A training company that builds and maintains its own flight and ship's-bridge simulators needs a motion base: a six-axis Stewart platform that moves an occupied cabin. It will build six a year for indoor halls at 5 to 40 °C. Its own fitters will assemble and service them. The control cabinet is a separate project.

Two kinds of cabin exist, used one at a time.

- **Compact cockpits** are up to 1.6 m across. They bolt down with M16 screws, twelve on a 700 mm circle and six on 300 mm, and locate on two 12 mm dowels on 500 mm. Crews board them from a gallery, so they must sit low.
- **Large cabins** stand on three pairs of feet, 50 mm high, at 120 degrees. The pairs lie 1,862.5 mm from the middle, with 900 mm between the feet of a pair. Each foot takes two M20 bolts, 100 mm apart radially.

People ride in it. Loss of power, or of one belt or chain if any are used, must not let the platform fall. A runaway axis must stop without steel striking steel.

| Need | Target or limit |
|---|---|
| Payload | 2,500 kg |
| Large cabin's centre of mass | up to 0.7 m above its mounting face |
| Travel from middle, one axis at a time | ±0.5 m surge, sway, heave; ±18° roll, pitch, yaw |
| Heave speed | 0.5 m/s |
| Linear acceleration | 0.5 g each way |
| Cockpit's mounting face, at middle | at most 2.4 m above floor |
| Floor bay, cables included | 9 m across |
| Hall door | 3.2 m wide and high |
| Installed mass, no payload | 8 t |
| Supply | 400 V three-phase, 80 kW continuous motor rating |
| Frame life | 10 million motion cycles |
| Protective stop | ISO 13849-1, category 3, PL d |
| Cost, without cabinet | €180,000 |

## Design

**What the legs must do**

Six equal legs rise in pairs from three floor pads to three corners of a frame turned by 60 degrees. The lower pairs of joints are centred 2,765 mm from the middle and the upper pairs 1,700 mm. At the middle position the joint planes are 2,571 mm apart and a leg is 3,292 mm long.

Pitch asks most of the stroke: at ±18 degrees the legs run from 2,898 to 3,715 mm. I give them 2,828 to 3,791 mm between final limits. That leaves about 70 mm at the short end, and more at the long end, in which to slow down.

Payload, frame and rods come to about 5.2 t. At 0.5 m below middle the legs stand at sin 0.71, so 0.5 g upward needs 5,200 × 14.7 / (6 × 0.71) = 17.9 kN a leg. Tilted poses with a high cabin load single legs more. I estimate up to 24.5 kN at rest, still to be tested.

**Screws or oil**

Hydraulic cylinders for 40 kN at 210 bar need 1,905 mm² of piston. Six of them at 500 mm/s take 343 l/min, or 120 kW, whatever the load. Accumulators could cover the bursts, but the fitters would have a power unit and oil to look after. A ball screw draws only the work it does, so each leg gets a 63 × 25 screw and an 11 kW servomotor. That is 66 kW in all.

A 1.5:1 reduction gives 70 N m × 1.5 × 2π / 0.025 m × 0.88 = 23 kN rated. The controller's limit of 120 N m gives 40 kN. At 500 mm/s the screw turns at 1,200 rpm and the motor at 1,800.

**Keeping the cockpit low**

A cockpit on top of the frame would stand 3.16 m up, against 2.4 m allowed. I therefore hang a deck by three posts, 870 mm under the ring. Its load plate is then 2.13 m above the floor at middle. The opening between the ring's cross beams is 1,785 mm across, which passes the cockpit. Large cabins use the ring's top.

The same limit decides where the motor goes. In line with the screw, a 417 mm motor would replace a 120 mm belt case and, with the same posts, lift the deck by about 0.37 m, to 2.5 m. The motor is folded alongside instead, 278 mm off the screw's axis.

**A belt that may break**

The brake sits in the motor, so the belts hold the platform. Two toothed belts run side by side, each 20 mm wide and rated at 2.1 kN. The 125 N m brake on a pulley of 71.3 mm pitch radius pulls 1.75 kN, which one belt can hold. At the leg the brake is worth 125 × 1.5 × 2π / 0.025 = 47 kN before friction. A sensor watches each belt.

The jack screw draws the pair to 4 kN. One belt alone then keeps 2 kN, or 1 kN a side. The brake raises one side to 1.9 kN and leaves 1 − 1.75 / 2 = 0.12 kN on the return side, which would hang slack if the pair were drawn to 3 kN. The motor's bearing may take only 1.7 kN, so the motor pulley runs on a bearing of its own round the shaft, and the motor's gets 0.8. The pulleys are aluminium 7075, so that the motor reverses them quickly.

**The cylinder and its ends**

The rod is a chromed 90 × 10 tube. With its section over the whole 3,816 mm of a fully extended leg, it buckles at π² × 206,000 × 2.04 × 10⁶ / 3,816² = 285 kN, seven times the peak. The piston is free to turn in the barrel, which gives the leg the spin that it needs. An acetal guide steadies the screw's free end inside the rod.

Polyurethane stacks end the stroke, three 70 mm rings below and three 65 mm rings above. On a straight spring curve they store 118 kN × 52.5 mm / 2 = 3.1 kJ and 96 kN × 48.75 mm / 2 = 2.3 kJ. A limit switch trips 25 mm earlier, which is 45 ms at the motor's top speed.

Two rings above would store 1.6 kJ, and a runaway leg brings up to an estimated 1.7. The third ring gives way by another 16 mm, so the piston meets the upper stack 17 mm sooner than it would meet two rings. A runaway leg then goes no further out, and the joints' yokes still pass each other by 6 mm.

**Joints that don't run out of angle**

On a level foot the leg would lean 39 degrees from the joint's normal at middle. A pad sloped at 40 degrees brings that down to 21. All twelve Cardan joints are alike, with taper roller bearings 32008 on 40 mm journals. At 40 kN the cross pin sees 20 kN × 51.5 mm / 6,283 mm³ = 164 MPa, against a yield point of about 650 MPa for quenched and tempered 42CrMo4. Fatigue at the edge of the pin's press fit has yet to be worked out before release.

The yokes are sand-cast in ductile iron. A fixed yoke cut from solid would start as a block of about 71 kg, and 72 are needed a year. A pattern pays for itself there, and the cost aim decides it.

**Frame and floor**

The frame's beams are 175 mm H-sections welded from S355 plate. Rolled beams would save the long welds, but every mitre and hole would have to be sawn and drilled. A laser cuts the flanges' mitres, bolt holes and flared feet in one pass, and the webs are sawn from flat bar. Neither needs tooling at six a year, which also serves the cost aim. A post's share of the payload at 1.5 g is 12.3 kN. In the middle of a 2,618 mm side beam it gives 8.0 kN m / 346,000 mm³ = 23 MPa.

The ring is 3.50 m across at its narrowest and won't pass the door lying level. One corner comes off at two splices with sixty M16 bolts, which leaves 2.73 m. The bolts stand 43 mm above the ring, and the cabin's feet are 50 mm high.

One steel plate under the whole machine, 3.6 m in radius and 25 mm thick, would weigh 8 t by itself. Three separate plates, tied by box beams and a small middle plate, do the job with about 2.0 t.

Heat would pull the joints' seats out of true, so each seat is a welded pad, milled after stress relief.

**Cables**

Each leg has power and encoder cables, two limit-switch leads and two belt-sensor leads. They hang in a loop to a steel box beside each pad. A partition in the box keeps 400 V apart from the signals.

**Building and servicing it**

Floor plates and pads go down first, then the lower joints with their belt cases. Each cylinder is built on the bench, craned onto two dowels and screwed down. The frame is spliced, lowered onto the upper joints and bolted from below.

For new belts the legs are parked on their buffers. Only the cover and the motor pulley come off, because the belts pass under the screw pulley. A 14 mm key in the screw's foot winds a leg by hand.

**Check against the brief**

Thicker post flanges, asked for below, are still missing from the model. It can't be released without them.

- **Payload and centre of mass:** to be tested. The worst pose, with the centre 0.8 m above the ring, needs an estimated 24.5 kN. Holding that takes 65 N m, but lifting it takes 74, over the rated 70. That stays open: the motor's effective torque over the hardest motion must be calculated, and if it exceeds 70 N m, the legs need stronger motors within the 80 kW.
- **Travel:** met. It reaches 0.73 m in sway, 0.79 m in surge, 0.61 m in heave, and 21.2 degrees in pitch, which is the tightest rotation.
- **Heave speed:** met, 0.60 m/s at the top of the ±0.5 m, where the legs are steepest.
- **Acceleration:** to be tested. Upward on a level platform it needs 17.9 kN against 23 rated, but tilted poses and horizontal acceleration draw on the 40 kN peak. Their leg forces have to be worked out before the test.
- **Cockpit's size and height:** met, with an opening of 1,785 mm and a face at 2.13 m.
- **Cabin interfaces:** met; the holes are cut to the given patterns.
- **Floor bay:** met, about 8.2 m with the coiled spare cable.
- **Door:** met, 2.73 m.
- **Mass:** met by estimate, 6.9 t.
- **Supply:** met, 66 kW at 400 V.
- **Halls at 5 to 40 °C:** not shown. The motors' rating at 40 °C and the buffers' stiffness at both ends need checking with their makers.
- **Frame life:** missed, and to be tested once the posts are stronger. I estimate a stress range of 50 to 60 MPa at the posts' ground weld toes. The limit at 10 million cycles is 112 × (2/10)^⅓ = 65 MPa, so the margin is thin. It is too thin for welds that carry a crew: EN 1993-1-9 asks for a factor of 1.35, which leaves 65 / 1.35 = 48 MPa. The posts need flanges thicker than 16 mm, to take up to 12 MPa off. How thick has to be worked out together with the ring, which stiffer posts bend more. The screws' life also needs a catalogue check.
- **No fall:** met at rest, for lost power or one lost belt: a leg's 24.5 kN pulls 65 N m / 71.3 mm = 0.9 kN on the belt. A brake stop from full speed on one belt is to be tested, because 1.75 kN leaves only 0.12 kN on its return side.
- **Runaway:** to be tested. It brings an estimated 1.4 to 1.7 kJ, and the buffers store 3.1 kJ below and 2.3 kJ above.
- **Protective stop:** to be tested with the cabinet. Every switch has two outputs, each on its own core.
- **Cost:** not costed. Parts and work must be priced against the €180,000 before release. Cast yokes, beams built from cut plate and bar, and legs and joints all alike serve it.

design.py (build123d, millimetres) builds the pieces and their assembly, and ends with product, the parts list, where each made piece names the folder of its shop programs. Its other words: bodies: what moves as one, the first standing still; joins: how the copies of a body hold; joints: a tree, each at 0 in the pose drawn; stops: copies that meet at the end of a range; loops: pins that close a linkage; couples: gears, screws, belts and cables; cables: drawn only; order: each copy with the way it comes from, and how far; show: about six seconds of the product at work; carries: the load of its use; yearly: how many are made in a year; spec: the ratings, loads, sizes and flows of such a product; drives: what moves each axis; tools: tool points with their payload; tolerances: datums, sizes and fits that matter, by piece. Part 1 of 4:

FILE: design.py
"""Six-axis electric motion base: six folded ball-screw cylinders between three floor pads and a two-tier steel frame."""

import math

from build123d import *


LOW = (Align.CENTER, Align.CENTER, Align.MIN)
HIGH = (Align.CENTER, Align.CENTER, Align.MAX)
ROOT3 = math.sqrt(3)
TAN30 = 1 / ROOT3


def circle(d, count, first=0.0):
    """Points of a bolt circle."""
    return [(d / 2 * math.cos(a), d / 2 * math.sin(a)) for a in (math.radians(first + 360 * k / count) for k in range(count))]


def corners(x, y, at=(0, 0)):
    return [(at[0] + i * x, at[1] + j * y) for i, j in ((1, 1), (-1, 1), (-1, -1), (1, -1))]


def turned(x, y, angle):
    a = math.radians(angle)
    return x * math.cos(a) - y * math.sin(a), x * math.sin(a) + y * math.cos(a)


def reach(x, side):
    """Half the length of a chord at x from the middle, between two sides at 60 degrees that lie at side from it."""
    return (2 * side - x) / ROOT3


# ---------------------------------------------------------------- sizes: threads
PITCH = {3: 0.5, 4: 0.7, 6: 1, 10: 1.5, 12: 1.75, 16: 2, 20: 2.5}
CORE = {3: 2.5, 4: 3.3, 6: 5, 10: 8.5, 12: 10.2, 16: 14, 20: 17.5}
CLEAR = {3: 3.2, 4: 4.5, 6: 6.6, 10: 11, 12: 13.5, 16: 17.5, 20: 22}
RUN_OUT = 3  # pitches drilled past a blind thread
DRAFT, STOCK_DRAFT = 1.5, 1  # degrees, on castings and on their machining stock
DRAFT_SLOPE, STOCK_SLOPE = (math.tan(math.radians(angle)) for angle in (DRAFT, STOCK_DRAFT))
FIXTURE = 6.6  # holes that hold a casting on the mill, and drain it afterwards
EDGE_BREAK = 0.5  # chamfer on the large plates' edges, which hands and cables meet; small plates are tumbled instead

# ---------------------------------------------------------------- sizes: floor steel and pads (x points from the middle to a pad)
PADS = (0, 120, 240)
FLOOR_T, FLOOR_L, FLOOR_W, FLOOR_X = 25, 1200, 2100, 2850
ANCHOR_HOLE, ANCHORS = 26, corners(FLOOR_L / 2 - 60, FLOOR_W / 2 - 60)  # for the foundation's M24 anchors, which are set on site
MIDDLE_TIP, MIDDLE_SIDE = 750, 480
MIDDLE_OUTLINE = [turned(MIDDLE_TIP, j * reach(MIDDLE_TIP, MIDDLE_SIDE), a) for a in PADS for j in (-1, 1)]
BOX, BOX_WALL, BOX_R, KEY_HOLE = 100, 5, 8, 25  # floor beams; the screws sit inside, under a hole for the key
TIE_L, TIE_X, TIE_SCREWS = 4000, 1900, (-1900, -1700, 1700, 1900)
SPOKE_L, SPOKE_X, SPOKE_SCREWS = 2300, 1300, (-1100, -1000, 1000, 1100)
PAD_T, PAD_L, PAD_W, PAD_X = 20, 380, 866, 2890
PAD_BOLTS = [(x, y) for y in (-405, 405) for x in (-145, -50, 45, 140)] + [(160, y) for y in (-300, -165, 165, 300)]
PAD_EARTH, PAD_BOND, FRAME_BOND = (160, 0), (310, 0), (-480, 960)  # M6 earth points, bare of paint: on the pad, and for pad and frame on the floor plate
RIB_T, RIB_H, RIB_BACK, RIB_BEVEL, RIB_R, RIB_Y = 20, 210, 170, (38, 60), 25, (-370, -95, 95, 370)
SLOPE, SLOPE_T = 40, 25
TIP_BEVEL = 60  # degrees: blunts the slope's upper tip from below
# Each lug of the twelve fixed yokes stands on a seat pad, which is milled to size when its weldment is finished and stress-relieved.
SEAT_L, SEAT_W, SEAT_T, SEAT_STOCK, SEAT_X = 100, 186, 7, 5, 95
SLOPE_W = 2 * RIB_Y[-1] + RIB_T
SLOPE_SIN, SLOPE_TAN = math.sin(math.radians(SLOPE)), math.tan(math.radians(SLOPE))

# ---------------------------------------------------------------- sizes: frame (x points from the middle to a corner or a side)
BEAM, FLANGE_T, WEB_T = 175, 12, 8
WEB_H = BEAM - 2 * FLANGE_T
RING_Z, RING_TIP, RING_SIDE = 3295, 1950, 1545
CORNERS, SPLICED_CORNER = (60, 180, 300), 300
CORNER_T, CORNER_L = 25, 525
CORNER_EARTH = (220, 0)  # an M6 earth point
SIDE_X, END_X, CROSS_X = RING_SIDE - BEAM / 2, RING_TIP - BEAM / 2, 980
SIDE_HALF, END_HALF = reach(SIDE_X, END_X), reach(END_X, SIDE_X)
CABIN_HOLES = corners(50, 450)  # M20, in the end beams, for a cabin's feet, which are 50 high to clear the splices' bolts
SPLICE_Y, SPLICE_GAP, SPLICE_PITCH, SPLICE_EDGE, SPLICE_HOLE = 480, 2, 94, 30, 18
SPLICE_ROWS = [(k - 2.5) * SPLICE_PITCH for k in range(6)]
FLANGE_GAUGE, WEB_GAUGE, WEB_PITCH, WEB_SPLICE_H = 110, 64, 86, 124
FLANGE_BOLTS = [(FLANGE_GAUGE / 2, y) for y in SPLICE_ROWS] + [(-FLANGE_GAUGE / 2, y) for y in SPLICE_ROWS[:1] + SPLICE_ROWS[2:]]  # one gives way to the cross beam's web
WEB_BOLTS = [(j * WEB_GAUGE / 2, (k - 1.5) * WEB_PITCH) for j in (-1, 1) for k in range(4)]
POST_H, POST_FLANGE_T = 870, 16
POST_WEB_H = BEAM - 2 * POST_FLANGE_T
DECK_Z, DECK_X = RING_Z - POST_H - BEAM, (RING_SIDE - WEB_T) / 2
DECK_T, DECK_NIP = 8, 40
# The deck hangs by the posts' ends: flanges and web are welded through their whole thickness, and the welds' toes are ground (FAT 112).
FLARE_R, FLARE_NOSE = 100, 4  # a post's flanges sweep inward at the foot, across the deck's webs
INNER_DIAPHRAGM_X, OUTER_DIAPHRAGM_X = RING_SIDE - BEAM + FLANGE_T / 2, SIDE_X  # in the deck's corners, under a post's inner edge and its web
STIFFENER_W, SNIPE, DOUBLER_T = (BEAM - WEB_T) / 2, 10, 20  # inside the ring, over a post's flanges and its web
NOSE_X, NOSE_W = 2 * DECK_X - WEB_T, 40  # the flat bar on which the deck's webs end
BRACE_W, BRACE_H, BRACE_WALL, BRACE_X, VENT = 75, 100, 4.5, 425, 6
BRACE_HALF = reach(BRACE_X, DECK_X - WEB_T / 2)
LOAD_T, LOAD_SCREWS, LOAD_DOWELS = 20, circle(700, 12, 15) + circle(300, 6), circle(500, 2)  # the payload's plate on the deck, with M16 threads; it spans the three braces
LOAD_OUTLINE = circle(4 * (BRACE_X + BRACE_W / 2) / ROOT3, 6, 30)
LOAD_Z = DECK_Z + BEAM - FLANGE_T + DECK_T


def strip(half, slope, width=BEAM, start=None, end=None):
    """Plan of a bar along y, 2 x half long on its centre line, whose ends lean by slope; start or end cuts it square."""
    w = width / 2
    return [(-w, slope * w - half if start is None else start), (w, -slope * w - half if start is None else start),
            (w, half + slope * w if end is None else end), (-w, half - slope * w if end is None else end)]


SIDE_FLANGE = strip(SIDE_HALF, TAN30)
SPLICED_FLANGE = strip(SIDE_HALF, TAN30, end=SPLICE_Y - SPLICE_GAP / 2)
STUB_FLANGE = strip(SIDE_HALF, TAN30, start=SPLICE_Y + SPLICE_GAP / 2)
END_FLANGE = strip(END_HALF, TAN30)
CROSS_FLANGE = strip(reach(CROSS_X, RING_SIDE - BEAM), -TAN30)
DECK_END = [(BEAM / 2, reach(DECK_X + BEAM / 2, RING_SIDE)), (WEB_T / 2, RING_SIDE / 2 * ROOT3), (-BEAM / 2, (DECK_X - BEAM / 2) * ROOT3)]
DECK_FLANGE = [(x, -y) for x, y in DECK_END[::-1]] + DECK_END
CROSS_HALF, DECK_HALF = reach(CROSS_X, SIDE_X - WEB_T / 2), reach(DECK_X, NOSE_X)
CORNER_X = RING_TIP - CORNER_L / 2
CORNER_OUTLINE = strip(reach(CORNER_X, RING_SIDE), -TAN30, CORNER_L)
DECK_TIP = 2 * DECK_X - BEAM - DECK_NIP
DECK_OUTLINE = [turned(DECK_TIP, j * DECK_NIP * TAN30, a) for a in PADS for j in (-1, 1)]
MAIN_HOLES, STUB_HOLES = ([(x, SPLICE_Y + y) for x, y in FLANGE_BOLTS if side * y > 0] for side in (-1, 1))
MAIN_WEB_HOLES, STUB_WEB_HOLES = ([(z, SPLICE_Y + y) for z, y in WEB_BOLTS if side * y > 0] for side in (-1, 1))
FLANGE_SPLICE_L, WEB_SPLICE_L = 2 * (SPLICE_ROWS[-1] + SPLICE_EDGE), 3 * WEB_PITCH + 2 * SPLICE_EDGE

# ---------------------------------------------------------------- sizes: Cardan joints (a yoke's pivot is x, its foot lies toward -z)
LUG_R, LUG_T, LUG_ROOT, LUG_FILLET = 52, 39, 112, 6
# The fixed lugs' inner edges are cast bevelled: with all six legs at the end of their buffers' rated travel, the yokes still pass each other by 6 mm.
BEVEL_Y, BEVEL_ANGLE, BEVEL_L = 41, 38, 50  # half the inner face's width at the pivot's height
FIXED_L, FIXED_W, FIXED_H, FIXED_FOOT = 290, 176, 125, 20
SKIRT_W, SKIRT_T, SKIRT_FILLET = 148, 9, 3  # the rib that widens each fixed lug's outer face
FOOT_L, FIXED_DRAINS = 252, [(0, -73), (0, 73)]  # the foot's corners are notched for the vise
FIXED_SCREWS, FIXED_SEAT, FIXED_GRIP = corners(112, 70), 26, 18
FIXED_WINDOW = (112, 116, 15)  # lets the moving yoke's caps pass
DOWEL, DOWEL_L, DOWEL_DEPTH, DOWELS = 12, 30, 16, [(-118, 0), (118, 0)]  # pressed into pad and frame
# A fixed yoke or a bearing plate lands on one dowel with a reamed hole, and on the other with a slot that lies in line with the two.
DOWEL_SLOT_PLAY, DOWEL_SLOT_TRAVEL, DOWEL_LEAD = 0.05, 2, 0.5
MOVING_L, MOVING_W, MOVING_H, MOVING_FOOT = 180, LUG_ROOT, 155, 25
MOVING_SCREWS, MOVING_THREAD = corners(68, 36), 32
PILOT, PILOT_H, PILOT_PLAY, MOVING_WINDOW = 104, 3, 0.2, 78
PIVOT_BEARING = (40, 68, 19, 19, 14.5)  # taper roller bearing 32008: bore, outside, width, cone, cup
TRUNNION, LUG_BORE, PIVOT_WIDTH = PIVOT_BEARING[:3]
PIVOT_SEAL, SEAL_W, SEAL_DEPTH = 50, 8, 25  # its lip looks away from the bearing, so that old grease is purged past it
PIVOT_CLIP = (71, 2.5, 6.1)  # DIN 472 68 x 2.5, behind the seal: groove, thickness, width
CLIP_PLAY = 0.15  # a circlip's groove is so much wider
CAP_D, CAP_T, CAP_SPIGOT, CAP_ROOM = 100, 8, 4.5, (60, 3.5)  # recess and shim leave the room that the cage of a 32008 needs
SHIM_T = 0.5  # steel rings, picked from 0.1 to 1 thick to set a bearing pair's preload
CUP_DEPTH = CAP_SPIGOT + SHIM_T
CAP_SCREWS, CAP_THREAD = circle(85, 4, 45), 15
SHAFT_D, SHAFT_BODY, SHAFT_FLATS, FLAT_L = 66, 170, 48, 64  # passes through a lug's bore
SHAFT_SHOULDER, PIN_SHOULDER = (length / 2 - CUP_DEPTH - PIVOT_WIDTH for length in (FIXED_L, MOVING_L))
SHAFT_END, PIN_END = SHAFT_SHOULDER + PIVOT_WIDTH, PIN_SHOULDER + PIVOT_WIDTH
K6 = 0.015  # a journal's press in its cone
PIN_SEAT, PIN_PRESS, PIN_BAND = 42, 0.06, SHAFT_FLATS - 1  # the pin's middle is pressed into the shaft, and shut in by the sleeves

# Turned outlines: (diameter, z) or (diameter, z, chamfer), with z rising.
SHAFT_HALF = [(SHAFT_D, SHAFT_BODY / 2, 2), (PIVOT_SEAL, SHAFT_BODY / 2), (PIVOT_SEAL, SHAFT_SHOULDER, 1), (TRUNNION + K6, SHAFT_SHOULDER), (TRUNNION + K6, SHAFT_END, 1)]
PIN_HALF = [(PIN_SEAT + PIN_PRESS, PIN_BAND / 2, 0.3), (TRUNNION + K6, PIN_BAND / 2), (TRUNNION + K6, PIN_END, 1)]
CROSS_SHAFT, CROSS_PIN = ([(d, -z, *rest) for d, z, *rest in half[::-1]] + half for half in (SHAFT_HALF, PIN_HALF))
PIVOT_SLEEVE_L = PIN_SHOULDER - SHAFT_FLATS / 2
PIVOT_SLEEVE = [(PIVOT_SEAL, 0, 1), (PIVOT_SEAL, PIVOT_SLEEVE_L, 1)], [(TRUNNION + 0.05, 0, 0.5), (TRUNNION + 0.05, PIVOT_SLEEVE_L, 0.5)]
CAP = [(LUG_BORE - 0.05, -CAP_SPIGOT, 0.5), (LUG_BORE - 0.05, 0), (CAP_D, 0, 0.5), (CAP_D, CAP_T, 1.5)]

# ---------------------------------------------------------------- sizes: where the joints are
LOW_X, LOW_Y, LOW_Z = 2765, 235, 257
TOP_X, TOP_Y, TOP_Z = 1700, 225, RING_Z - CORNER_T - SEAT_T - FIXED_H
LEG_L = math.dist((LOW_X, LOW_Y, LOW_Z), (*turned(TOP_X, -TOP_Y, 60), TOP_Z))
LOWER_ROLL, LOWER_PITCH, UPPER_PITCH, UPPER_ROLL, ROD_SPIN = [-30, 30], [-35, 20], [-41, 41], [-55, 55], 45  # degrees: more than any mix of strokes asks
PAD_TOP = FLOOR_T + PAD_T
SLOPE_DROP = FIXED_H + SEAT_T  # from a lower joint's centre to the slope's face
SLOPE_Z = LOW_Z - SLOPE_DROP * math.cos(math.radians(SLOPE))
SLOPE_FROM = (PAD_TOP - SLOPE_Z) / SLOPE_SIN  # along the slope's face
SLOPE_TO = SLOPE_FROM + RIB_H / SLOPE_SIN
SLOPE_TIP = SLOPE_TO + (SLOPE_T - EDGE_BREAK) / SLOPE_TAN
RIB_TOE = LOW_X + SLOPE_DROP * SLOPE_SIN + (PAD_TOP - SLOPE_Z) / SLOPE_TAN + SLOPE_T / SLOPE_SIN - PAD_X
RIB_OUTLINE = [(RIB_TOE, 0), (RIB_BACK, 0), (RIB_BACK, RIB_H - RIB_BEVEL[1]), (RIB_BACK - RIB_BEVEL[0], RIB_H), (RIB_TOE + RIB_H / SLOPE_TAN, RIB_H)]
SLOPE_SCREWS, SLOPE_DOWELS = ([(x, y + j * LOW_Y) for j in (-1, 1) for x, y in points] for points in (FIXED_SCREWS, DOWELS))
YOKE_SEATS = [(TOP_X - CORNER_X, j * TOP_Y) for j in (-1, 1)]
SEAT_SCREWS, SEAT_DOWELS = ([(x, y) for x, y in points if x > 0] for points in (FIXED_SCREWS, DOWELS))
CORNER_SCREWS, CORNER_DOWELS = ([(x + u, y + v) for u, v in YOKE_SEATS for x, y in points] for points in (FIXED_SCREWS, DOWELS))

# ---------------------------------------------------------------- sizes: belt drive (z runs up the leg from the lower joint, x toward the motor)
# Two belts run side by side, and each is watched by a sensor. Each bears 2.1 kN: the motor's peak pulls 2.5 kN on the two, and its brake 1.8 on one alone.
# The jack screw draws them to 4 kN between the shafts, so that the brake doesn't slacken one alone.
BELT_PITCH, BELT_TEETH, BELT_W, BELT_LAND, BELT_BACK = 14, 80, 20, 1.4, 2.6  # HTD 1120-14M-20
TOOTH_H, TOOTH_R = 6.02, 4.55  # the belt's tooth, ISO 13050 H14M
SCREW_TEETH, MOTOR_TEETH = 48, 32
SCREW_PULLEY_R, MOTOR_PULLEY_R = (teeth * BELT_PITCH / (2 * math.pi) for teeth in (SCREW_TEETH, MOTOR_TEETH))
BELT_SPAN = (BELT_TEETH * BELT_PITCH - math.pi * (SCREW_PULLEY_R + MOTOR_PULLEY_R)) / 4
MOTOR_X = BELT_SPAN + math.sqrt(BELT_SPAN**2 - (SCREW_PULLEY_R - MOTOR_PULLEY_R) ** 2 / 2)
GROOVES = {32: (6.33, 4.86, 7.1, 1.54), 48: (6.2, 4.74, 9.3, 1.65)}  # ISO 13050 H14M, teeth: depth, root radius, flank angle, tip radius
TRACK, PULLEY_Z, PULLEY_H = BELT_W + 4, 208, 56  # a belt passes between the screw pulley and the case's floor
SCREW_HUB, MOTOR_HUB, PULLEY_DISH = (26, 52), (21, 35), 188  # from and to where a pulley sits on its shaft; the dish clears the housing's screws
PULLEY_RIM, RIM_FLARE, RIM_ROOT = 6, 1.2, 0.5  # the motor pulley guides both belts, by its middle rim and two flanges
BELT_ZS = [PULLEY_Z + z - BELT_W / 2 for z in (TRACK / 2, PULLEY_H - TRACK / 2)]
RIM_D, RIM_FOOT = 2 * (MOTOR_PULLEY_R + PULLEY_RIM), 2 * (MOTOR_PULLEY_R - BELT_LAND + RIM_ROOT)
BELT_FLANGE_T, BELT_FLANGE_BORE, RIM_SCREWS, RIM_THREAD = 3, 82, circle(108, 3), 12  # the upper flange shuts in the pulley's bearing
BELT_FLANGE = ([(RIM_FOOT, 0), (RIM_D, RIM_FLARE), (RIM_D, BELT_FLANGE_T)], [(BELT_FLANGE_BORE, 0), (BELT_FLANGE_BORE, BELT_FLANGE_T)])
LIGHTENING_D, LIGHTENING = 36, circle(146, 8, 22.5)  # in the screw pulley
PULLEY_FIXTURE = circle(176, 4, 45)  # holes that hold it on the mill
CLAMP_D, CLAMP_H, CLAMP_GRIP = 75, 20, 0.06  # clamping sets 42 x 75 and 45 x 75
KEYS = {42: (12, 8, 5), 45: (14, 9, 5.5)}  # DIN 6885, shaft: width, height, depth in the shaft; they hold if a clamping set slips
SCREW_KEY_L, MOTOR_KEY_L, KEY_PLAY = 22, 14, 0.2
SCREW_KEY_Z, MOTOR_KEY_Z = (PULLEY_Z + sum(hub) / 2 for hub in (SCREW_HUB, MOTOR_HUB))
WATCH_X, WATCH_Y, WATCH_L, WATCH_W, WATCH_H = 155, 40, 44, 40, 66  # the belt sensors' bracket, inside the belts' loop
WATCH_SCREWS, WATCH_GLANDS = [(-11, -6), (11, -6)], [(125, -20), (125, -50)]
SENSOR_D, SENSOR_L, SENSOR_OUT, THIN_NUT = 12, 42, 20, 4
CASE_Z, CASE_H, CASE_W, CASE_BACK, CASE_FRONT, CASE_WALL, CASE_FLOOR, CASE_R = MOVING_H, 120, 280, -180, 140, 22, 30, 12
CASE_SCREWS, CASE_THREAD = [(x, j * (CASE_W - CASE_WALL) / 2) for j in (-1, 1) for x in (-160, -60, 40, 122)], 25
CASE_DOWEL, CASE_DOWEL_L, CASE_DOWELS = 8, 24, [(-10, j * (CASE_W - CASE_WALL) / 2) for j in (-1, 1)]
CASE_DOWEL_DEPTH = CASE_DOWEL_L / 2 + 1
YOKE_SCREWS, CASE_SINK = [(y, x) for x, y in MOVING_SCREWS], 16
CASE_PAD, CASE_PAD_H, CASE_FILLET, CASE_DRAINS = (MOVING_W + 6, MOVING_L + 6), 5, 2.5, corners(120, 85, (-10, 0))  # the yoke's seat
PLATE_Z, PLATE_T, PLATE_FRONT, SHAFT_HOLE = CASE_Z + CASE_H, 30, 415, 120
PLATE_TOP = PLATE_Z + PLATE_T
EYE_X, EYE_THREAD, COVER_SCREWS, COVER_THREAD = -85, 31, (230, 330), 13
SHEET_T, SHEET_R, RELIEF, SEAM = 2, 2, 2, 0.2
COVER_Z, COVER_BACK, COVER_FRONT, COVER_SIDE, COVER_END = CASE_Z - SHEET_T, 130, 412, 145, 121
COVER_X = (COVER_FRONT + COVER_BACK) / 2
RAIL_X, RAIL_Y, RAIL_PITCH, RAIL_W = 88, 122, 70, 22  # two rails under the case, to which the cover's tongues are screwed
RAIL_SCREWS = corners(RAIL_PITCH / 2, RAIL_Y, (RAIL_X, 0))
SLIDE_L, SLIDE_W, SLIDE_T, SLOT_TRAVEL = 244, 274, 20, 10
SLIDE_SCREWS = corners(94, 124)
JACK_T, JACK_W, JACK_H, JACK_EAR, JACK_SCREWS, JACK_THREAD = 20, 125, 26, 36, (-45, 45), 19
JACK_Z, JACK_REACH = PLATE_T + 8, 22  # the jack screw, above the plate's underside, and its thread in the motor plate
MOTOR_Z = PLATE_TOP + SLIDE_T
MOTOR_SQUARE, MOTOR_FLANGE_T, MOTOR_SPIGOT, MOTOR_SCREWS = 220, 22, 200, circle(235, 4, 45)  # servomotor frame 220: spigot 200, four M12 on 235
MOTOR_SHAFT, MOTOR_SHAFT_L, MOTOR_SHOULDER = 42, 116, 6
MOTOR_SPIGOT_H, REGISTER_H, REGISTER_PLAY, CLOSE_PLAY = 4, 4.5, 0.04, 0.02
# The motor pulley runs on a bearing of its own, on a quill round the motor's shaft. Of the belts' 4 kN the motor's bearing gets 0.8; it may take 1.7.
# The outer ring turns under that pull, so its aluminium seat stays tight when warm, and the bearing has the larger clearance C4 for it.
QUILL_BEARING, QUILL_RINGS, QUILL_PRESS = (50, 90, 20), (62, 62.6), 0.07  # sealed ball bearing 6210, pressed into the warmed pulley and slid onto the quill
QUILL_BORE, QUILL_D, QUILL_FLANGE, QUILL_FLANGE_T, QUILL_SPIGOT, QUILL_SINK, QUILL_SCREWS = 44, 58, 104, 10, 60, 10, circle(82, 6)
QUILL_JOURNAL, QUILL_SEAT, QUILL_WIDTH = QUILL_BEARING[0] - CLOSE_PLAY, QUILL_BEARING[1] - QUILL_PRESS, QUILL_BEARING[2]
QUILL_Z = PULLEY_Z + PULLEY_H - QUILL_WIDTH
QUILL_H = PLATE_TOP - QUILL_Z
QUILL = ([(QUILL_JOURNAL, 0, 1), (QUILL_JOURNAL, QUILL_WIDTH), (QUILL_D, QUILL_WIDTH, 0.5), (QUILL_D, QUILL_H - QUILL_FLANGE_T, 2), (QUILL_FLANGE, QUILL_H - QUILL_FLANGE_T, 1),
          (QUILL_FLANGE, QUILL_H, 0.5), (QUILL_SPIGOT - CLOSE_PLAY, QUILL_H), (QUILL_SPIGOT - CLOSE_PLAY, QUILL_H + QUILL_SINK, 1)],
         [(QUILL_BORE, 0, 0.5), (QUILL_BORE, QUILL_H + QUILL_SINK, 1)])
MOTOR_BODY, MOTOR_L, ENCODER_D, ENCODER_H = 212, 395, 140, 22
MOTOR_GROOVES, MOTOR_GROOVE = (-39, 39), (20, 6)
REAR_SCREWS, RELEASE_SCREWS = circle(176, 4, 45), circle(176, 2)  # the rear cover's screws, and two that lift the brake by hand
SOCKET_Z, SOCKET_OUT = 345, 36
POWER_X, ENCODER_X = 30, -32

# ---------------------------------------------------------------- sizes: ball screw and its bearings
SCREW_D, LEAD, JOURNAL, DRIVE_END, TIP_D = 63, 25, 50, 45, 25
THRUST_BEARING = (JOURNAL, 110, 29.25, 27, 23)  # taper roller bearing 30310
THRUST_BORE, THRUST_WIDTH, THRUST_CONE = THRUST_BEARING[1:4]
CAGE_ROOM, CAGE_DEPTH = 98, 3
HOUSING_SPIGOT, HOUSING_SINK = 130, 5
THRUST_Z, THRUST_H = PLATE_TOP - HOUSING_SINK, 64
SHOULDER_Z = THRUST_Z + THRUST_H - THRUST_WIDTH + THRUST_CONE
SPACER_H = THRUST_H - 2 * THRUST_WIDTH - SHIM_T
SPACER = [(64, 0, 0.5), (64, SPACER_H, 0.5)], [(JOURNAL + 0.05, 0, 0.5), (JOURNAL + 0.05, SPACER_H, 0.5)]
SCREW_SEAL, SCREW_SEAL_OD = 60, 80
HUB_Z = PULLEY_Z + SCREW_HUB[1]
HAND_KEY, HAND_DEPTH, HAND_PLUG = 14, 18, 20  # a hexagon socket in the screw's foot, behind an M20 plug in the case, winds the leg by hand
LOCK_NUT_D, LOCK_NUT_H, LOCK_NUT_Z, LOCK_THREAD = 70, 12, HUB_Z + 2, 19
SCREW_SLEEVE_L = THRUST_Z + THRUST_WIDTH - THRUST_CONE - LOCK_NUT_Z - LOCK_NUT_H
SCREW_SLEEVE = [(SCREW_SEAL, 0, 1), (SCREW_SEAL, SCREW_SLEEVE_L, 1)], [(JOURNAL + 0.05, 0, 0.5), (JOURNAL + 0.05, SCREW_SLEEVE_L, 0.5)]
SCREW_FOOT, SCREW_TOP = MOTOR_Z - MOTOR_SHAFT_L, 1885
TIP_BEARING, TIP_RINGS, TIP_SHOULDER = (TIP_D, 47, 12), (32, 32.6), (31, 6)  # sealed ball bearing 6005; the tip guide sits on it and doesn't turn
TIP_Z = SCREW_TOP + TIP_SHOULDER[1]
GUIDE_H, GUIDE_LIP, GUIDE_AIR, GUIDE_HOLES = 24, (42, 4), 6, circle(59, 6)
TIP_CLIP, GUIDE_CLIP = (23.9, 1.2, 3), (49.5, 1.75, 4.4)  # DIN 471 25 x 1.2 and DIN 472 47 x 1.75: groove, thickness, width
NUT_D, NUT_L, NUT_FLANGE, NUT_FLANGE_T, NUT_FLATS = 95, 120, 135, 20, 100  # DIN 69051 form B
NUT_SCREWS = [turned(115 / 2, 0, side + angle) for side in (0, 180) for angle in (-45, -15, 15, 45)]

# ---------------------------------------------------------------- sizes: barrel, head and rod
BARREL_D, BORE = 165, 145
BARREL_FOOT, COLLAR_Z, HEAD_TOP = 465, 1937, 2087
FLANGE_D, FLANGE_H, FLANGE_CIRCLE, HEAD_D = 224, 20, 204, 186
FLANGE_SCREWS, FLANGE_DOWEL = circle(FLANGE_CIRCLE, 8, 22.5), circle(FLANGE_CIRCLE, 1)  # M10, driven from the cylinder's ends
CLOCKING_HOLE = 8.5  # in housing and head: the spigot centres them, and the flange's dowel only clocks them
BARREL_SEAT, BARREL_SINK = 160, 25  # a flange's spigot in housing or head
FLANGE_SOCKET, SOCKET_DEPTH = BARREL_D + 1, 12  # the tube's end stands on its floor, and a mandrel in the bore centres the flange for welding
BARREL_Z = BARREL_FOOT + FLANGE_H - SOCKET_DEPTH
BARREL_L = COLLAR_Z - FLANGE_H + SOCKET_DEPTH - BARREL_Z
BARREL_FLANGE = ([(FLANGE_D, 0, 1), (FLANGE_D, FLANGE_H, 1), (BARREL_SEAT, FLANGE_H), (BARREL_SEAT, FLANGE_H + BARREL_SINK, 1.5)],
                 [(FLANGE_SOCKET, 0, 1), (FLANGE_SOCKET, SOCKET_DEPTH), (BORE, SOCKET_DEPTH), (BORE, FLANGE_H + BARREL_SINK, 2)])
SWITCH_THREAD, SWITCH_GAP = 18, 1.5  # a final limit's face is gauged so far behind the bore, and locked by a nut
O_RING, O_GROOVE, O_GROOVE_W = (158, 3.5), 165.4, 5  # rolled onto the spigot, and shut in by housing or head and the flange
SEAT_BORE = BARREL_SEAT + 0.05
# The buffers are bonded stacks of rings and steel discs. A leg that runs away at the motor's top speed, 555 mm/s, loses its torque at the final limit.
# No steel meets before the rings are half their height
BUFFER_SINK, BUFFER_D, DISC_D, DISC_T = 5, 134, 143, 4
LOW_BORE, LOW_RING_H, LOW_RINGS = 82, 70, 3
TOP_BORE, TOP_RING_H, TOP_RINGS = 96, 65, 3
LOW_DISC_BORE, TOP_DISC_BORE, BUFFER_POCKET = 70, 93, BUFFER_D + 0.2
LOW_STACK, TOP_STACK = (count * (height + DISC_T) - DISC_T for count, height in ((LOW_RINGS, LOW_RING_H), (TOP_RINGS, TOP_RING_H)))
TOP_SINK = 58  # the upper stack reaches so far into the head
STRIKE_T, STRIKE_H, STRIKE_COLLAR = 8, 22, 92  # tops the lower stack; its collar meets the nut inside the screws' heads
STRIKE_PLATE = [(BUFFER_D, 0, 0.5), (BUFFER_D, STRIKE_T, 0.5), (STRIKE_COLLAR, STRIKE_T), (STRIKE_COLLAR, STRIKE_H, 0.5)], [(LOW_DISC_BORE, 0, 0.5), (LOW_DISC_BORE, STRIKE_H, 0.5)]
LOW_BUFFER_Z, TOP_BUFFER_Z = 374, COLLAR_Z + TOP_SINK - TOP_STACK
STRIKE_Z = LOW_BUFFER_Z + LOW_STACK
HOUSING_SCREWS, HOUSING_THREAD = circle(156, 8, 22.5), 25
HOUSING_NIPPLE, NIPPLE_THREAD = (180, THRUST_Z + THRUST_H / 2), 9
BREATHER, BREATHER_THREAD = (180, 405), 20  # passes the 3 l/s that the rod displaces
HOUSING_H = BARREL_FOOT - PLATE_TOP
HOUSING = ([(HOUSING_SPIGOT - PILOT_PLAY, -HOUSING_SINK + 0.5, 0.5), (HOUSING_SPIGOT - PILOT_PLAY, 0), (HEAD_D, 0, 1), (HEAD_D, HOUSING_H - FLANGE_H), (FLANGE_D, HOUSING_H - FLANGE_H, 1), (FLANGE_D, HOUSING_H, 1)],
           [(d, z - PLATE_TOP, *rest) for d, z, *rest in [
               (THRUST_BORE, THRUST_Z + 0.5, 1), (THRUST_BORE, THRUST_Z + THRUST_H), (CAGE_ROOM, THRUST_Z + THRUST_H), (CAGE_ROOM, THRUST_Z + THRUST_H + CAGE_DEPTH),
               (SCREW_D + 3, THRUST_Z + THRUST_H + CAGE_DEPTH), (SCREW_D + 3, LOW_BUFFER_Z), (BUFFER_POCKET, LOW_BUFFER_Z), (BUFFER_POCKET, LOW_BUFFER_Z + BUFFER_SINK, 0.5),
               (BORE, LOW_BUFFER_Z + BUFFER_SINK), (BORE, BARREL_FOOT - BARREL_SINK - 0.5), (SEAT_BORE, BARREL_FOOT - BARREL_SINK - 0.5), (SEAT_BORE, BARREL_FOOT - O_GROOVE_W, 0.5),
               (O_GROOVE, BARREL_FOOT - O_GROOVE_W), (O_GROOVE, BARREL_FOOT, 1)]])
ROD_D, ROD_BORE, ROD_L, ROD_LAND = 90, 70, 1825, 91
ROD_PLAY = 0.15  # in the bush, before the rod gets 0.05 of chrome
BUSH_D, BUSH_L = 105, 60
BUSH_PRESS = 0.09  # its bore closes by as much
BUSH = [(BUSH_D + BUSH_PRESS, 0, 1), (BUSH_D + BUSH_PRESS, BUSH_L, 1)], [(ROD_D + ROD_PLAY + BUSH_PRESS, 0, 1), (ROD_D + ROD_PLAY + BUSH_PRESS, BUSH_L, 1)]
BUSH_GROOVE, BUSH_WAY = (1.5, BUSH_L / 2 - 4, 8), 4  # grease grooves outside and inside (depth, z, width), joined by four holes
HEAD_H, BUSH_Z = HEAD_TOP - COLLAR_Z, TOP_SINK
HEAD = ([(FLANGE_D, 0, 1), (FLANGE_D, FLANGE_H, 1), (HEAD_D, FLANGE_H), (HEAD_D, HEAD_H, 3)],
        [(O_GROOVE, 0, 1), (O_GROOVE, O_GROOVE_W), (SEAT_BORE, O_GROOVE_W, 0.5), (SEAT_BORE, BARREL_SINK + 0.5), (BORE, BARREL_SINK + 0.5, 2), (BORE, BUSH_Z - BUFFER_SINK),
         (BUFFER_POCKET, BUSH_Z - BUFFER_SINK, 0.5), (BUFFER_POCKET, BUSH_Z), (BUSH_D, BUSH_Z, 0.5), (BUSH_D, BUSH_Z + BUSH_L), (ROD_LAND, BUSH_Z + BUSH_L), (ROD_LAND, HEAD_H, 1)])
HEAD_GROOVES = [(105, 123, 11), (98.6, 139, 6)]  # diameter, z and width, for U-cup 90 x 105 x 10 and wiper
HEAD_NIPPLE = (45, BUSH_Z + BUSH_L / 2)  # greases the bush
HEAD_EYE, EYE_SPOT, EYE_L = (0, 90), (36, 2), 27  # third lifting point, above the cylinder's centre of mass; a set screw shuts it in service
ROD_FLANGE, ROD_FLANGE_T, ROD_FLANGE_R, PLUG_SINK = 190, 25, 12, 3
PLUG_D, PLUG_H, PLUG_SPIGOT, PLUG_SCREWS, PLUG_THREAD = 89.5, 36, 20, circle(56, 6), 21
PLUG_BEVEL = 9  # groove for a butt weld through the rod's whole wall, backed by the spigot; the bead fills it and is ground with the rod
PLUG = [(ROD_BORE - 0.1, -PLUG_SPIGOT, 1), (ROD_BORE - 0.1, 0), (ROD_BORE + 2, 0), (PLUG_D, PLUG_BEVEL), (PLUG_D, PLUG_H, 1)]
PISTON_D, PISTON_BODY, PISTON_BOSS, PISTON_H, PISTON_SOCKET, SOCKET_BEVEL = 144, 62, 132, 145, 14, 6  # the switches don't sense its boss; the bevel takes the weld
PISTON_SKIRT, SKIRT_BORE = NUT_FLANGE_T, NUT_FLANGE + 3  # round the nut's flange; keeps each switch covered through its buffer's travel
BAND_ROOT, BAND_W, BAND_Z, GREASE_GROOVE = 142, 15, (5, 42), (140, 25, 12)
NUT_SEAT, NUT_RELIEF = NUT_D + 0.04, (96, NUT_L - 3, 6.5)  # ground; the relief lets the wheel run out
PISTON = ([(PISTON_D, -PISTON_SKIRT, 1), (PISTON_D, PISTON_BODY, 1), (PISTON_BOSS, PISTON_BODY), (PISTON_BOSS, PISTON_H, 1)],
          [(SKIRT_BORE, -PISTON_SKIRT, 0.5), (SKIRT_BORE, 0), (NUT_SEAT, 0, 1), (NUT_SEAT, NUT_L + 4), (ROD_BORE + 0.5, NUT_L + 4, 1),
           (ROD_BORE + 0.5, PISTON_H - PISTON_SOCKET), (ROD_D + 0.1, PISTON_H - PISTON_SOCKET), (ROD_D + 0.1, PISTON_H, SOCKET_BEVEL)])
PISTON_GROOVES = [(BAND_ROOT, z, BAND_W + 0.2) for z in BAND_Z] + [GREASE_GROOVE]
PISTON_THREAD, GREASE_WAY = 25, 5
AIR_WAY, AIR_WAYS, AIR_PORT, AIR_PORT_Z = 12, circle(113, 2, 90), 6, NUT_L + 0.3  # past the nut's flats, to the barrel's top and into the rod
GUIDE_SEAT = TIP_BEARING[1] - 0.08
GUIDE = [(ROD_BORE - 0.5, 0, 2), (ROD_BORE - 0.5, GUIDE_H, 2)], [(GUIDE_LIP[0], 0, 0.5), GUIDE_LIP, (GUIDE_SEAT, GUIDE_LIP[1]), (GUIDE_SEAT, GUIDE_H, 0.5)]
GUIDE_GROOVE = (GUIDE_CLIP[0], GUIDE_LIP[1] + TIP_BEARING[2], GUIDE_CLIP[1] + CLIP_PLAY)
ROD_FLANGE_Z = LEG_L - MOVING_H - ROD_FLANGE_T
PLUG_Z = ROD_FLANGE_Z + PLUG_SINK - PLUG_H
ROD_Z = PLUG_Z - ROD_L
PISTON_Z = ROD_Z + PISTON_SOCKET - PISTON_H
LOW_STOP, TOP_STOP = STRIKE_Z + STRIKE_H + NUT_FLANGE_T, TOP_BUFFER_Z - PISTON_H  # the piston's face on the nut's flange
STROKE = [LOW_STOP - PISTON_Z, TOP_STOP - PISTON_Z]
LIMIT_LEAD = 25  # a final limit trips so far before its buffer: 45 ms at top speed, and the torque is off in 30
SWITCHES = [(-22, TOP_STOP + PISTON_BODY - LIMIT_LEAD), (60, LOW_STOP - PISTON_SKIRT + LIMIT_LEAD)]  # angle, z
GREASE_PORT = (120, LOW_STOP + GREASE_GROOVE[1])  # meets the piston's groove when the leg is parked on its buffer

# ---------------------------------------------------------------- sizes: junction box (on the floor plate, beside its pad)
JUNCTION_X, JUNCTION_Y, JUNCTION_SIDE = 2990, 800, {0: 1, 120: -1, 240: -1}
JUNCTION_L, JUNCTION_W, JUNCTION_H, JUNCTION_SCREWS = 200, 340, 110, corners(60, 55, (0, -40))
POST_D, POST_STOP, POST_THREAD = 16, (8, 3.5), 9  # welded into each corner, they shut its seam and take the lid's screws
POSTS = corners(JUNCTION_L / 2 - SHEET_T - POST_D / 2, JUNCTION_W / 2 - SHEET_T - POST_D / 2)
POST_L = JUNCTION_H - SHEET_T
CORNER_POST = [(POST_D, 0, SHEET_R), (POST_D, POST_L), (POST_STOP[0], POST_L), (POST_STOP[0], POST_L + POST_STOP[1])]
GASKET_T, GASKET_OUT, GASKET_W = 5, 2, 24  # squeezed to the height of the posts' stops
PARTITION_Y, PARTITION_H = -44, 95  # between 400 V and signals
LID_LIP, LID_GAP = 26, GASKET_OUT + SHEET_R
LID_STUD, LID_STUD_L = (-20, 110), 16  # the lid's earth stud
GLANDS = {32: (21, 36, 31), 20: (10, 24, 24), 12: (5, 15, 19)}  # thread: cable, across flats, height
ENTRY_Z, POWER_Y, ENCODER_Y, LEAD_Y, SIGNAL_Y = 42, (-126, -70), (-22, 16), (62, 84, 106, 128), (73, 117)
LEAD_Z = (ENTRY_Z, 70)  # a row for each leg's four switch leads
ENTRIES = [(thread, y, z) for thread, row, z in ((32, POWER_Y, ENTRY_Z), (20, ENCODER_Y, ENTRY_Z), *[(12, LEAD_Y, z) for z in LEAD_Z]) for y in row]  # glands in the outer wall
OUTLETS = [(thread, y, ENTRY_Z) for thread, row in ((32, POWER_Y), (20, ENCODER_Y + SIGNAL_Y)) for y in row]  # sockets in the inner wall
BOARD_AT, BOARD_L, BOARD_W, BOARD_T, BOARD_Z, BOARD_SCREWS = (0, 95), 90, 110, 1.6, 10, corners(40, 50)  # for a leg's final limits and belt sensors
TIER = 35  # the second leg's board stands so far above it
STANDOFF_D, TERMINAL_H = 4.2, 5
TERMINAL_Z = [BOARD_Z + BOARD_T + TERMINAL_H + k * (TIER + BOARD_T) for k in (0, 1)]
POWER_PLUG_L, ENCODER_PLUG_L, SWITCH_L = 95, 58, 52
EARTH_XS, EARTH_WIRE, TOOTHED_T, NUT_M6 = (-54, -18, 18, 54), 5, 0.7, 5.2  # studs in the box's end wall, one a wire; the last points outward
TAG_D, TAG_T, TAG_NECK, TAG_BARREL = 12, 1, 12, (5.6, 6.2)  # ring terminal M6 for 6 mm2
SEALING_T = 1
LEAD_D, STRAP_W, STRAP_T = GLANDS[12][0], 7.6, 1.8
LEAD_R, STRAP_ANGLE, STRAP_Z = (BARREL_D + LEAD_D) / 2, SWITCHES[0][0] - 10, (1480, 900)  # ties that hold the upper switch's lead
LANE_X, LANE_STEP, DROP_Z = 3330, 70, 380
DROPS = {0: (2950, -640), 120: (3450, -540), 240: (3450, -540)}  # where the cables of a pad's first leg come down beside it
GAP_X, GAP_Z, OVER_X = 2620, 700, 2960  # those of its second leg hang between the two, and pass over the pad
COIL_R, COILS = 230, {1: ((3720, -200), 14, -580), 6: ((3800, 520), 16, 150)}  # spare length of two legs' power cables: middle, quarter turns, y of the way in
BOND_DROP = 2100  # the frame's bonding lead hangs down so far out, and its slack lies on the floor

FLOOR_M20 = [(x + PAD_X - FLOOR_X, y) for x, y in PAD_BOLTS]
FLOOR_M16 = [(x - FLOOR_X, y) for x, y in [turned(TIE_X, -j * s, 60 * j) for j in (-1, 1) for s in TIE_SCREWS[2:]] + [(SPOKE_X + s, 0) for s in SPOKE_SCREWS[2:]]]
FLOOR_M6 = [(x + JUNCTION_X - FLOOR_X, y + j * JUNCTION_Y) for j in (-1, 1) for x, y in JUNCTION_SCREWS]
BOX_BONDS = {j: (JUNCTION_X - FLOOR_X + EARTH_XS[-1] - 80, j * JUNCTION_Y - JUNCTION_W / 2 - 50) for j in (-1, 1)}
FLOOR_M6 += [*BOX_BONDS.values(), PAD_BOND, FRAME_BOND]
MIDDLE_M16 = [turned(SPOKE_X + s, 0, a) for a in PADS for s in SPOKE_SCREWS[:2]]


# ---------------------------------------------------------------- features that many pieces share
def lathe_section(outside, inside=None):
    """Corners (r, z) of a turned piece's half section, counter-clockwise, with the chamfers cut."""
    inside = inside or [(0, outside[0][1]), (0, outside[-1][1])]
    marks = [(d / 2, z, rest[0] if rest else 0) for d, z, *rest in outside + inside[::-1]]
    points = []
    for before, (r, z, size), after in zip(marks[-1:] + marks, marks, marks[1:] + marks):
        for other in (before, after) if size else ():
            length = math.dist((r, z), other[:2])
            points.append((r + (other[0] - r) * size / length, z + (other[1] - z) * size / length))
        points += [] if size else [(r, z)]
    return [p for p, q in zip(points, points[1:] + points) if math.dist(p, q) > 1e-9]


def section(outside, inside=None):
    with BuildSketch(Plane.XZ) as sketch:
        Polygon(*lathe_section(outside, inside), align=None)
    return sketch.sketch


def on(plane, points):
    """Places for holes that go into a face."""
    return Locations(*[plane.location * Pos(x, y) for x, y in points])


def at_z(z, points, up=1):
    """Places on a level face that looks up, or down."""
    return Locations(*[Location((x, y, z), (0 if up > 0 else 180, 0, 0)) for x, y in points])


def radial(angle, r, z):
    """A place on a round wall, with z pointing outward."""
    return Rot(0, 0, angle) * Pos(r, 0, z) * Rot(0, 90, 0)


def bore(d, depth):
    Cylinder(d / 2, depth, align=HIGH, mode=Mode.SUBTRACT)


def tapped(d, depth):
    """A blind thread, with the tap drill's run-out under it."""
    bore(d, depth)
    bore(CORE[d], depth + RUN_OUT * PITCH[d])


def lead_in(d, size=1):
    Cone(d / 2, d / 2 + size, size, align=HIGH, mode=Mode.SUBTRACT)


def plate(outline, thickness, *holes):
    """A flat piece on z = 0; holes: (diameter, points), through."""
    with BuildPart() as piece:
        with BuildSketch():
            Polygon(*outline, align=None)
            for d, points in holes:
                with Locations(*points):
                    Circle(d / 2, mode=Mode.SUBTRACT)
        extrude(amount=thickness)
    return piece.part


def dressed(blank, *mouths):
    """A cut plate with its outline's edges broken on both faces; mouths: (diameter, points) of holes that stay open, and are broken on top."""
    with BuildPart() as piece:
        add(blank)
        under, *_, top = piece.faces().sort_by(Axis.Z)
        chamfer(under.outer_wire().edges() + top.outer_wire().edges(), EDGE_BREAK)
        for d, points in mouths:
            with at_z(top.center().Z, points):
                lead_in(d, EDGE_BREAK)
    return piece.part


def ring(outside, inside=None):
    with BuildPart() as piece:
        revolve(section(outside, inside), Axis.Z)
    return piece.part

def hexagon(flats, z, height):
    """A nut's or bolt head's body, with its corners turned off."""
    with BuildPart() as piece:
        with BuildSketch(Plane.XY.offset(z)):
            RegularPolygon(flats / 2, 6, major_radius=False)
        extrude(amount=height)
        tip, drop = flats / ROOT3 + 0.1, min(0.06 * flats, height / 4)
        revolve(section([(flats - 0.2, z), (2 * tip, z + drop), (2 * tip, z + height - drop), (flats - 0.2, z + height)]), Axis.Z, mode=Mode.INTERSECT)
    return piece.part


def tray(length, width, walls):
    """Folded sheet on z = 0, length x width outside; walls: height of the wall that faces each angle."""
    bend = SHEET_R + SHEET_T
    with BuildPart() as piece:
        with BuildSketch():
            east, north, west, south = (size / 2 - bend * (a in walls) for a, size in ((0, length), (90, width), (180, length), (270, width)))
            Polygon((east, north), (-west, north), (-west, -south), (east, -south), align=None)
            with Locations(*[p for a, p in ((0, (east, north)), (90, (-west, north)), (180, (-west, -south)), (270, (east, -south))) if a in walls and (a + 90) % 360 in walls]):
                Rectangle(2 * RELIEF, 2 * RELIEF, mode=Mode.SUBTRACT)
        extrude(amount=SHEET_T)
        for angle, height in walls.items():
            out, along = (length / 2, width / 2) if angle % 180 == 0 else (width / 2, length / 2)
            left, right = (along - (bend + RELIEF) * ((angle + a) % 360 in walls) for a in (90, 270))
            with BuildSketch(Plane(Rot(0, 0, angle) * Plane.XZ.offset(-left).location)):
                with BuildLine():
                    RadiusArc((out - bend, 0), (out, bend), -bend)
                    Polyline((out, bend), (out, height), (out - SHEET_T, height), (out - SHEET_T, bend))
                    RadiusArc((out - SHEET_T, bend), (out - bend, SHEET_T), SHEET_R)
                    Line((out - bend, SHEET_T), (out - bend, 0))
                make_face()
            extrude(amount=left + right, dir=(*turned(0, -1, angle), 0))
            for side in (side for side, a in ((1, 90), (-1, 270)) if (angle + a) % 360 in walls):  # above the relief the walls meet corner to corner
                with Locations(Rot(0, 0, angle) * Pos(out - SHEET_T / 2, side * (along - SHEET_T - SEAM - bend / 2), bend + RELIEF)):
                    Box(SHEET_T, bend, height - bend - RELIEF, align=LOW)
    return piece.part


# ---------------------------------------------------------------- floor steel and pads
def make_floor_plate():
    return dressed(plate(corners(FLOOR_L / 2, FLOOR_W / 2), FLOOR_T, (20, FLOOR_M20), (16, FLOOR_M16), (6, FLOOR_M6), (ANCHOR_HOLE, ANCHORS)), (ANCHOR_HOLE, ANCHORS))


def make_middle_plate():
    return dressed(plate(MIDDLE_OUTLINE, FLOOR_T, (16, MIDDLE_M16)))


def box_section(width, height, wall):
    with BuildSketch(Plane.XZ) as sketch:
        RectangleRounded(width, height, BOX_R)
        RectangleRounded(width - 2 * wall, height - 2 * wall, BOX_R - wall, mode=Mode.SUBTRACT)
    return sketch.sketch


def floor_beam(length, screws):
    with BuildPart() as beam:
        extrude(box_section(BOX, BOX, BOX_WALL), length / 2, both=True)
        with at_z(BOX / 2, [(0, y) for y in screws]):
            bore(KEY_HOLE, BOX_WALL)
            bore(CLEAR[16], BOX)
    return beam.part


def make_floor_tie():
    return floor_beam(TIE_L, TIE_SCREWS)


def make_floor_spoke():
    return floor_beam(SPOKE_L, SPOKE_SCREWS)


def make_pad_base():
    return dressed(plate(corners(PAD_L / 2, PAD_W / 2), PAD_T, (CLEAR[20], PAD_BOLTS), (6, [PAD_EARTH])))


def make_pad_rib():
    with BuildPart() as rib:
        with BuildSketch() as outline:
            Polygon(*RIB_OUTLINE, align=None)
            fillet([v for v in outline.vertices() if v.Y > 0 and v.X >= RIB_BACK - RIB_BEVEL[0] - 1e-6], RIB_R)
        extrude(amount=RIB_T)
    return dressed(rib.part)


def make_pad_slope():
    """Its face is z = 0 and x runs uphill; both edges are cut level. The sides' edges and the upper tip are broken."""
    shift, heel = SLOPE_T / SLOPE_TAN, SLOPE_TIP - EDGE_BREAK / math.tan(math.radians(TIP_BEVEL))
    with BuildPart() as slope:
        with BuildSketch(Plane.XZ):
            Polygon((SLOPE_FROM + shift, -SLOPE_T), (heel, -SLOPE_T), (SLOPE_TIP, EDGE_BREAK - SLOPE_T), (SLOPE_TO, 0), (SLOPE_FROM, 0), align=None)
        extrude(amount=SLOPE_W / 2, both=True)
        chamfer(slope.edges().filter_by(Axis.X), EDGE_BREAK)
        with at_z(0, SLOPE_SCREWS):
            bore(16, SLOPE_T)
        with at_z(0, SLOPE_DOWELS):
            bore(DOWEL, SLOPE_T)
    return slope.part


# ---------------------------------------------------------------- frame: a beam runs along y
def make_side_flange():
    return dressed(plate(SIDE_FLANGE, FLANGE_T))


def make_spliced_flange():
    return dressed(plate(SPLICED_FLANGE, FLANGE_T, (SPLICE_HOLE, MAIN_HOLES)))


def make_stub_flange():
    return dressed(plate(STUB_FLANGE, FLANGE_T, (SPLICE_HOLE, STUB_HOLES)))


def make_end_flange():
    return dressed(plate(END_FLANGE, FLANGE_T, (CLEAR[20], CABIN_HOLES)))


def make_cross_flange():
    return dressed(plate(CROSS_FLANGE, FLANGE_T))


def make_deck_flange():
    return dressed(plate(DECK_FLANGE, FLANGE_T))


def make_post_flange():
    edge, end = BEAM / 2, POST_H / 2
    toe, heel = (-edge - FLARE_R, FLARE_NOSE - end), (-edge, FLARE_NOSE + FLARE_R - end)
    with BuildPart() as flange:
        with BuildSketch():
            with BuildLine():
                Polyline(toe, (toe[0], -end), (edge, -end), (edge, end), (-edge, end), heel)
                RadiusArc(heel, toe, FLARE_R)
            make_face()
        extrude(amount=POST_FLANGE_T)
    return dressed(flange.part)


def web(half, slope, holes=(), height=WEB_H, **square):
    with BuildPart() as piece:
        with BuildSketch():
            Polygon(*strip(half, slope, WEB_T, **square), align=None)
        extrude(amount=height / 2, both=True)
        for z, y in holes:
            with Locations(Pos(WEB_T / 2, y, z) * Rot(0, 90, 0)):
                bore(SPLICE_HOLE, WEB_T)
    return piece.part


def make_side_web():
    return web(SIDE_HALF, TAN30)


def make_spliced_web():
    return web(SIDE_HALF, TAN30, MAIN_WEB_HOLES, end=SPLICE_Y - SPLICE_GAP / 2)


def make_stub_web():
    return web(SIDE_HALF, TAN30, STUB_WEB_HOLES, start=SPLICE_Y + SPLICE_GAP / 2)


def make_end_web():
    return web(END_HALF, TAN30)


def make_cross_web():
    return web(CROSS_HALF, -TAN30)


def make_deck_web():
    return web(DECK_HALF, -TAN30)


def make_post_web():
    return web(POST_H / 2, 0, height=POST_WEB_H)


def diaphragm(x):
    """Fits between the deck's two webs, so far from the middle. Its hole vents the cell behind it."""
    with BuildPart() as piece:
        with BuildSketch():
            Polygon(*strip(reach(x, DECK_X - WEB_T / 2), -TAN30, FLANGE_T), align=None)
        extrude(amount=WEB_H / 2, both=True)
        with Locations(radial(0, FLANGE_T / 2, 0)):
            bore(VENT, FLANGE_T)
    return piece.part


def make_inner_diaphragm():
    return diaphragm(INNER_DIAPHRAGM_X)


def make_outer_diaphragm():
    return diaphragm(OUTER_DIAPHRAGM_X)


def make_deck_nose():
    return plate(corners(WEB_H / 2, NOSE_W / 2), FLANGE_T)


def make_ring_stiffener():
    """The ring's web is x = 0; the corners there clear its welds."""
    half = [(STIFFENER_W, WEB_H / 2), (SNIPE, WEB_H / 2), (0, WEB_H / 2 - SNIPE)]
    return plate(half + [(x, -y) for x, y in half[::-1]], FLANGE_T)


def make_web_doubler():
    return plate(corners(WEB_H / 2, WEB_H / 2), DOUBLER_T)


def make_flange_splice():
    return dressed(plate(corners(BEAM / 2, FLANGE_SPLICE_L / 2), FLANGE_T, (SPLICE_HOLE, FLANGE_BOLTS)))


def make_web_splice():
    return dressed(plate(corners(WEB_SPLICE_H / 2, WEB_SPLICE_L / 2), WEB_T, (SPLICE_HOLE, WEB_BOLTS)))


def make_corner_plate():
    return dressed(plate(CORNER_OUTLINE, CORNER_T, (16, CORNER_SCREWS), (DOWEL, CORNER_DOWELS), (6, [CORNER_EARTH])))


def make_seat_pad():
    """About the yoke's middle."""
    return plate(corners(SEAT_L / 2, SEAT_W / 2, (SEAT_X, 0)), SEAT_T, (CLEAR[16], SEAT_SCREWS), (DOWEL, SEAT_DOWELS))


def make_load_plate():
    holes = (16, LOAD_SCREWS), (DOWEL, LOAD_DOWELS)
    return dressed(plate(LOAD_OUTLINE, LOAD_T, *holes), *holes)


def make_deck_plate():
    return plate(DECK_OUTLINE, DECK_T)


def make_deck_brace():
    with BuildPart() as brace:
        extrude(box_section(BRACE_W, BRACE_H, BRACE_WALL), BRACE_HALF + BRACE_W, both=True)
        with BuildSketch():
            Polygon(*strip(BRACE_HALF, -TAN30, 2 * BRACE_W), align=None)
        extrude(amount=BRACE_H, both=True, mode=Mode.INTERSECT)
        with at_z(-BRACE_H / 2, [(0, 0)], -1):
            bore(VENT, BRACE_WALL)
    return brace.part


# ---------------------------------------------------------------- Cardan joint
def fork(length, width, height, foot, lug, thickness, radius, stock, under):
    """A foot and two round-topped lugs, lug wide at the root. stock, under: added to the lugs' outer faces and to the sole."""
    floor, sole, half = foot - height, -height - under, length / 2 + stock
    edge = width / 2 - foot * DRAFT_SLOPE
    root = min(lug / 2, edge)
    flank = [(width / 2 + under * DRAFT_SLOPE, sole)] + [(edge, floor)] * (width > LUG_ROOT) + [(root, floor)] * (root < edge)
    touch = math.atan2(*flank[-1][::-1]) + math.acos(LUG_R / math.hypot(*flank[-1]))
    flank.append((LUG_R * math.cos(touch), LUG_R * math.sin(touch)))
    with BuildPart() as blank:
        with BuildSketch(Plane.YZ) as end_view:
            with BuildLine():
                Polyline(*[(-y, z) for y, z in flank[::-1]], *flank)
                ThreePointArc(flank[-1], (0, LUG_R), (-flank[-1][0], flank[-1][1]))
            make_face()
            if width > LUG_ROOT:
                fillet([v for v in end_view.vertices() if abs(v.Y - floor) < 1e-6 and abs(abs(v.X) - root) < 1e-6], LUG_FILLET if root < edge else 2 * LUG_FILLET)
        extrude(amount=length, both=True)
        top, inner = LUG_R + 1, length / 2 - thickness
        side = [(half + bool(stock) * STOCK_SLOPE * (top - sole), sole), (half, top), (inner + top * DRAFT_SLOPE, top), (inner + floor * DRAFT_SLOPE, floor)]
        with BuildSketch(Plane.XZ) as side_view:
            Polygon(*side, *[(-x, z) for x, z in side[::-1]], align=None)
            fillet([v for v in side_view.vertices() if abs(v.Y - floor) < 1e-6], radius)
        extrude(amount=width, both=True, mode=Mode.INTERSECT)
    return blank.part


def lug_holes(length):
    for angle in (0, 180):
        face = Plane(radial(angle, length / 2, 0))
        with on(face, [(0, 0)]):
            bore(LUG_BORE, LUG_T + LUG_FILLET)
            lead_in(LUG_BORE)
        with on(face.offset(-SEAL_DEPTH - SEAL_W), [(0, 0)]):
            bore(PIVOT_CLIP[0], PIVOT_CLIP[1] + CLIP_PLAY)
        with on(face, CAP_SCREWS):
            tapped(6, CAP_THREAD)


def lug_bevels():
    """What the four bevels take off a fixed yoke's lugs: they have draft, and blend into the foot."""
    floor = FIXED_FOOT - FIXED_H
    with BuildPart() as bevels:
        with BuildSketch(Plane(Pos(FIXED_L / 2 - LUG_T, BEVEL_Y) * Rot(0, 0, -BEVEL_ANGLE) * Plane.XZ.location)) as outline:
            Polygon((-LUG_T, floor), (floor * DRAFT_SLOPE, floor), (LUG_R * DRAFT_SLOPE, LUG_R), (-LUG_T, LUG_R), align=None)
            fillet(outline.vertices().group_by(Axis.Y)[0].sort_by(Axis.X)[-1], LUG_FILLET)
        extrude(amount=BEVEL_L / 2, both=True)
        mirror(about=Plane.XZ)
        mirror(about=Plane.YZ)
    return bevels.part
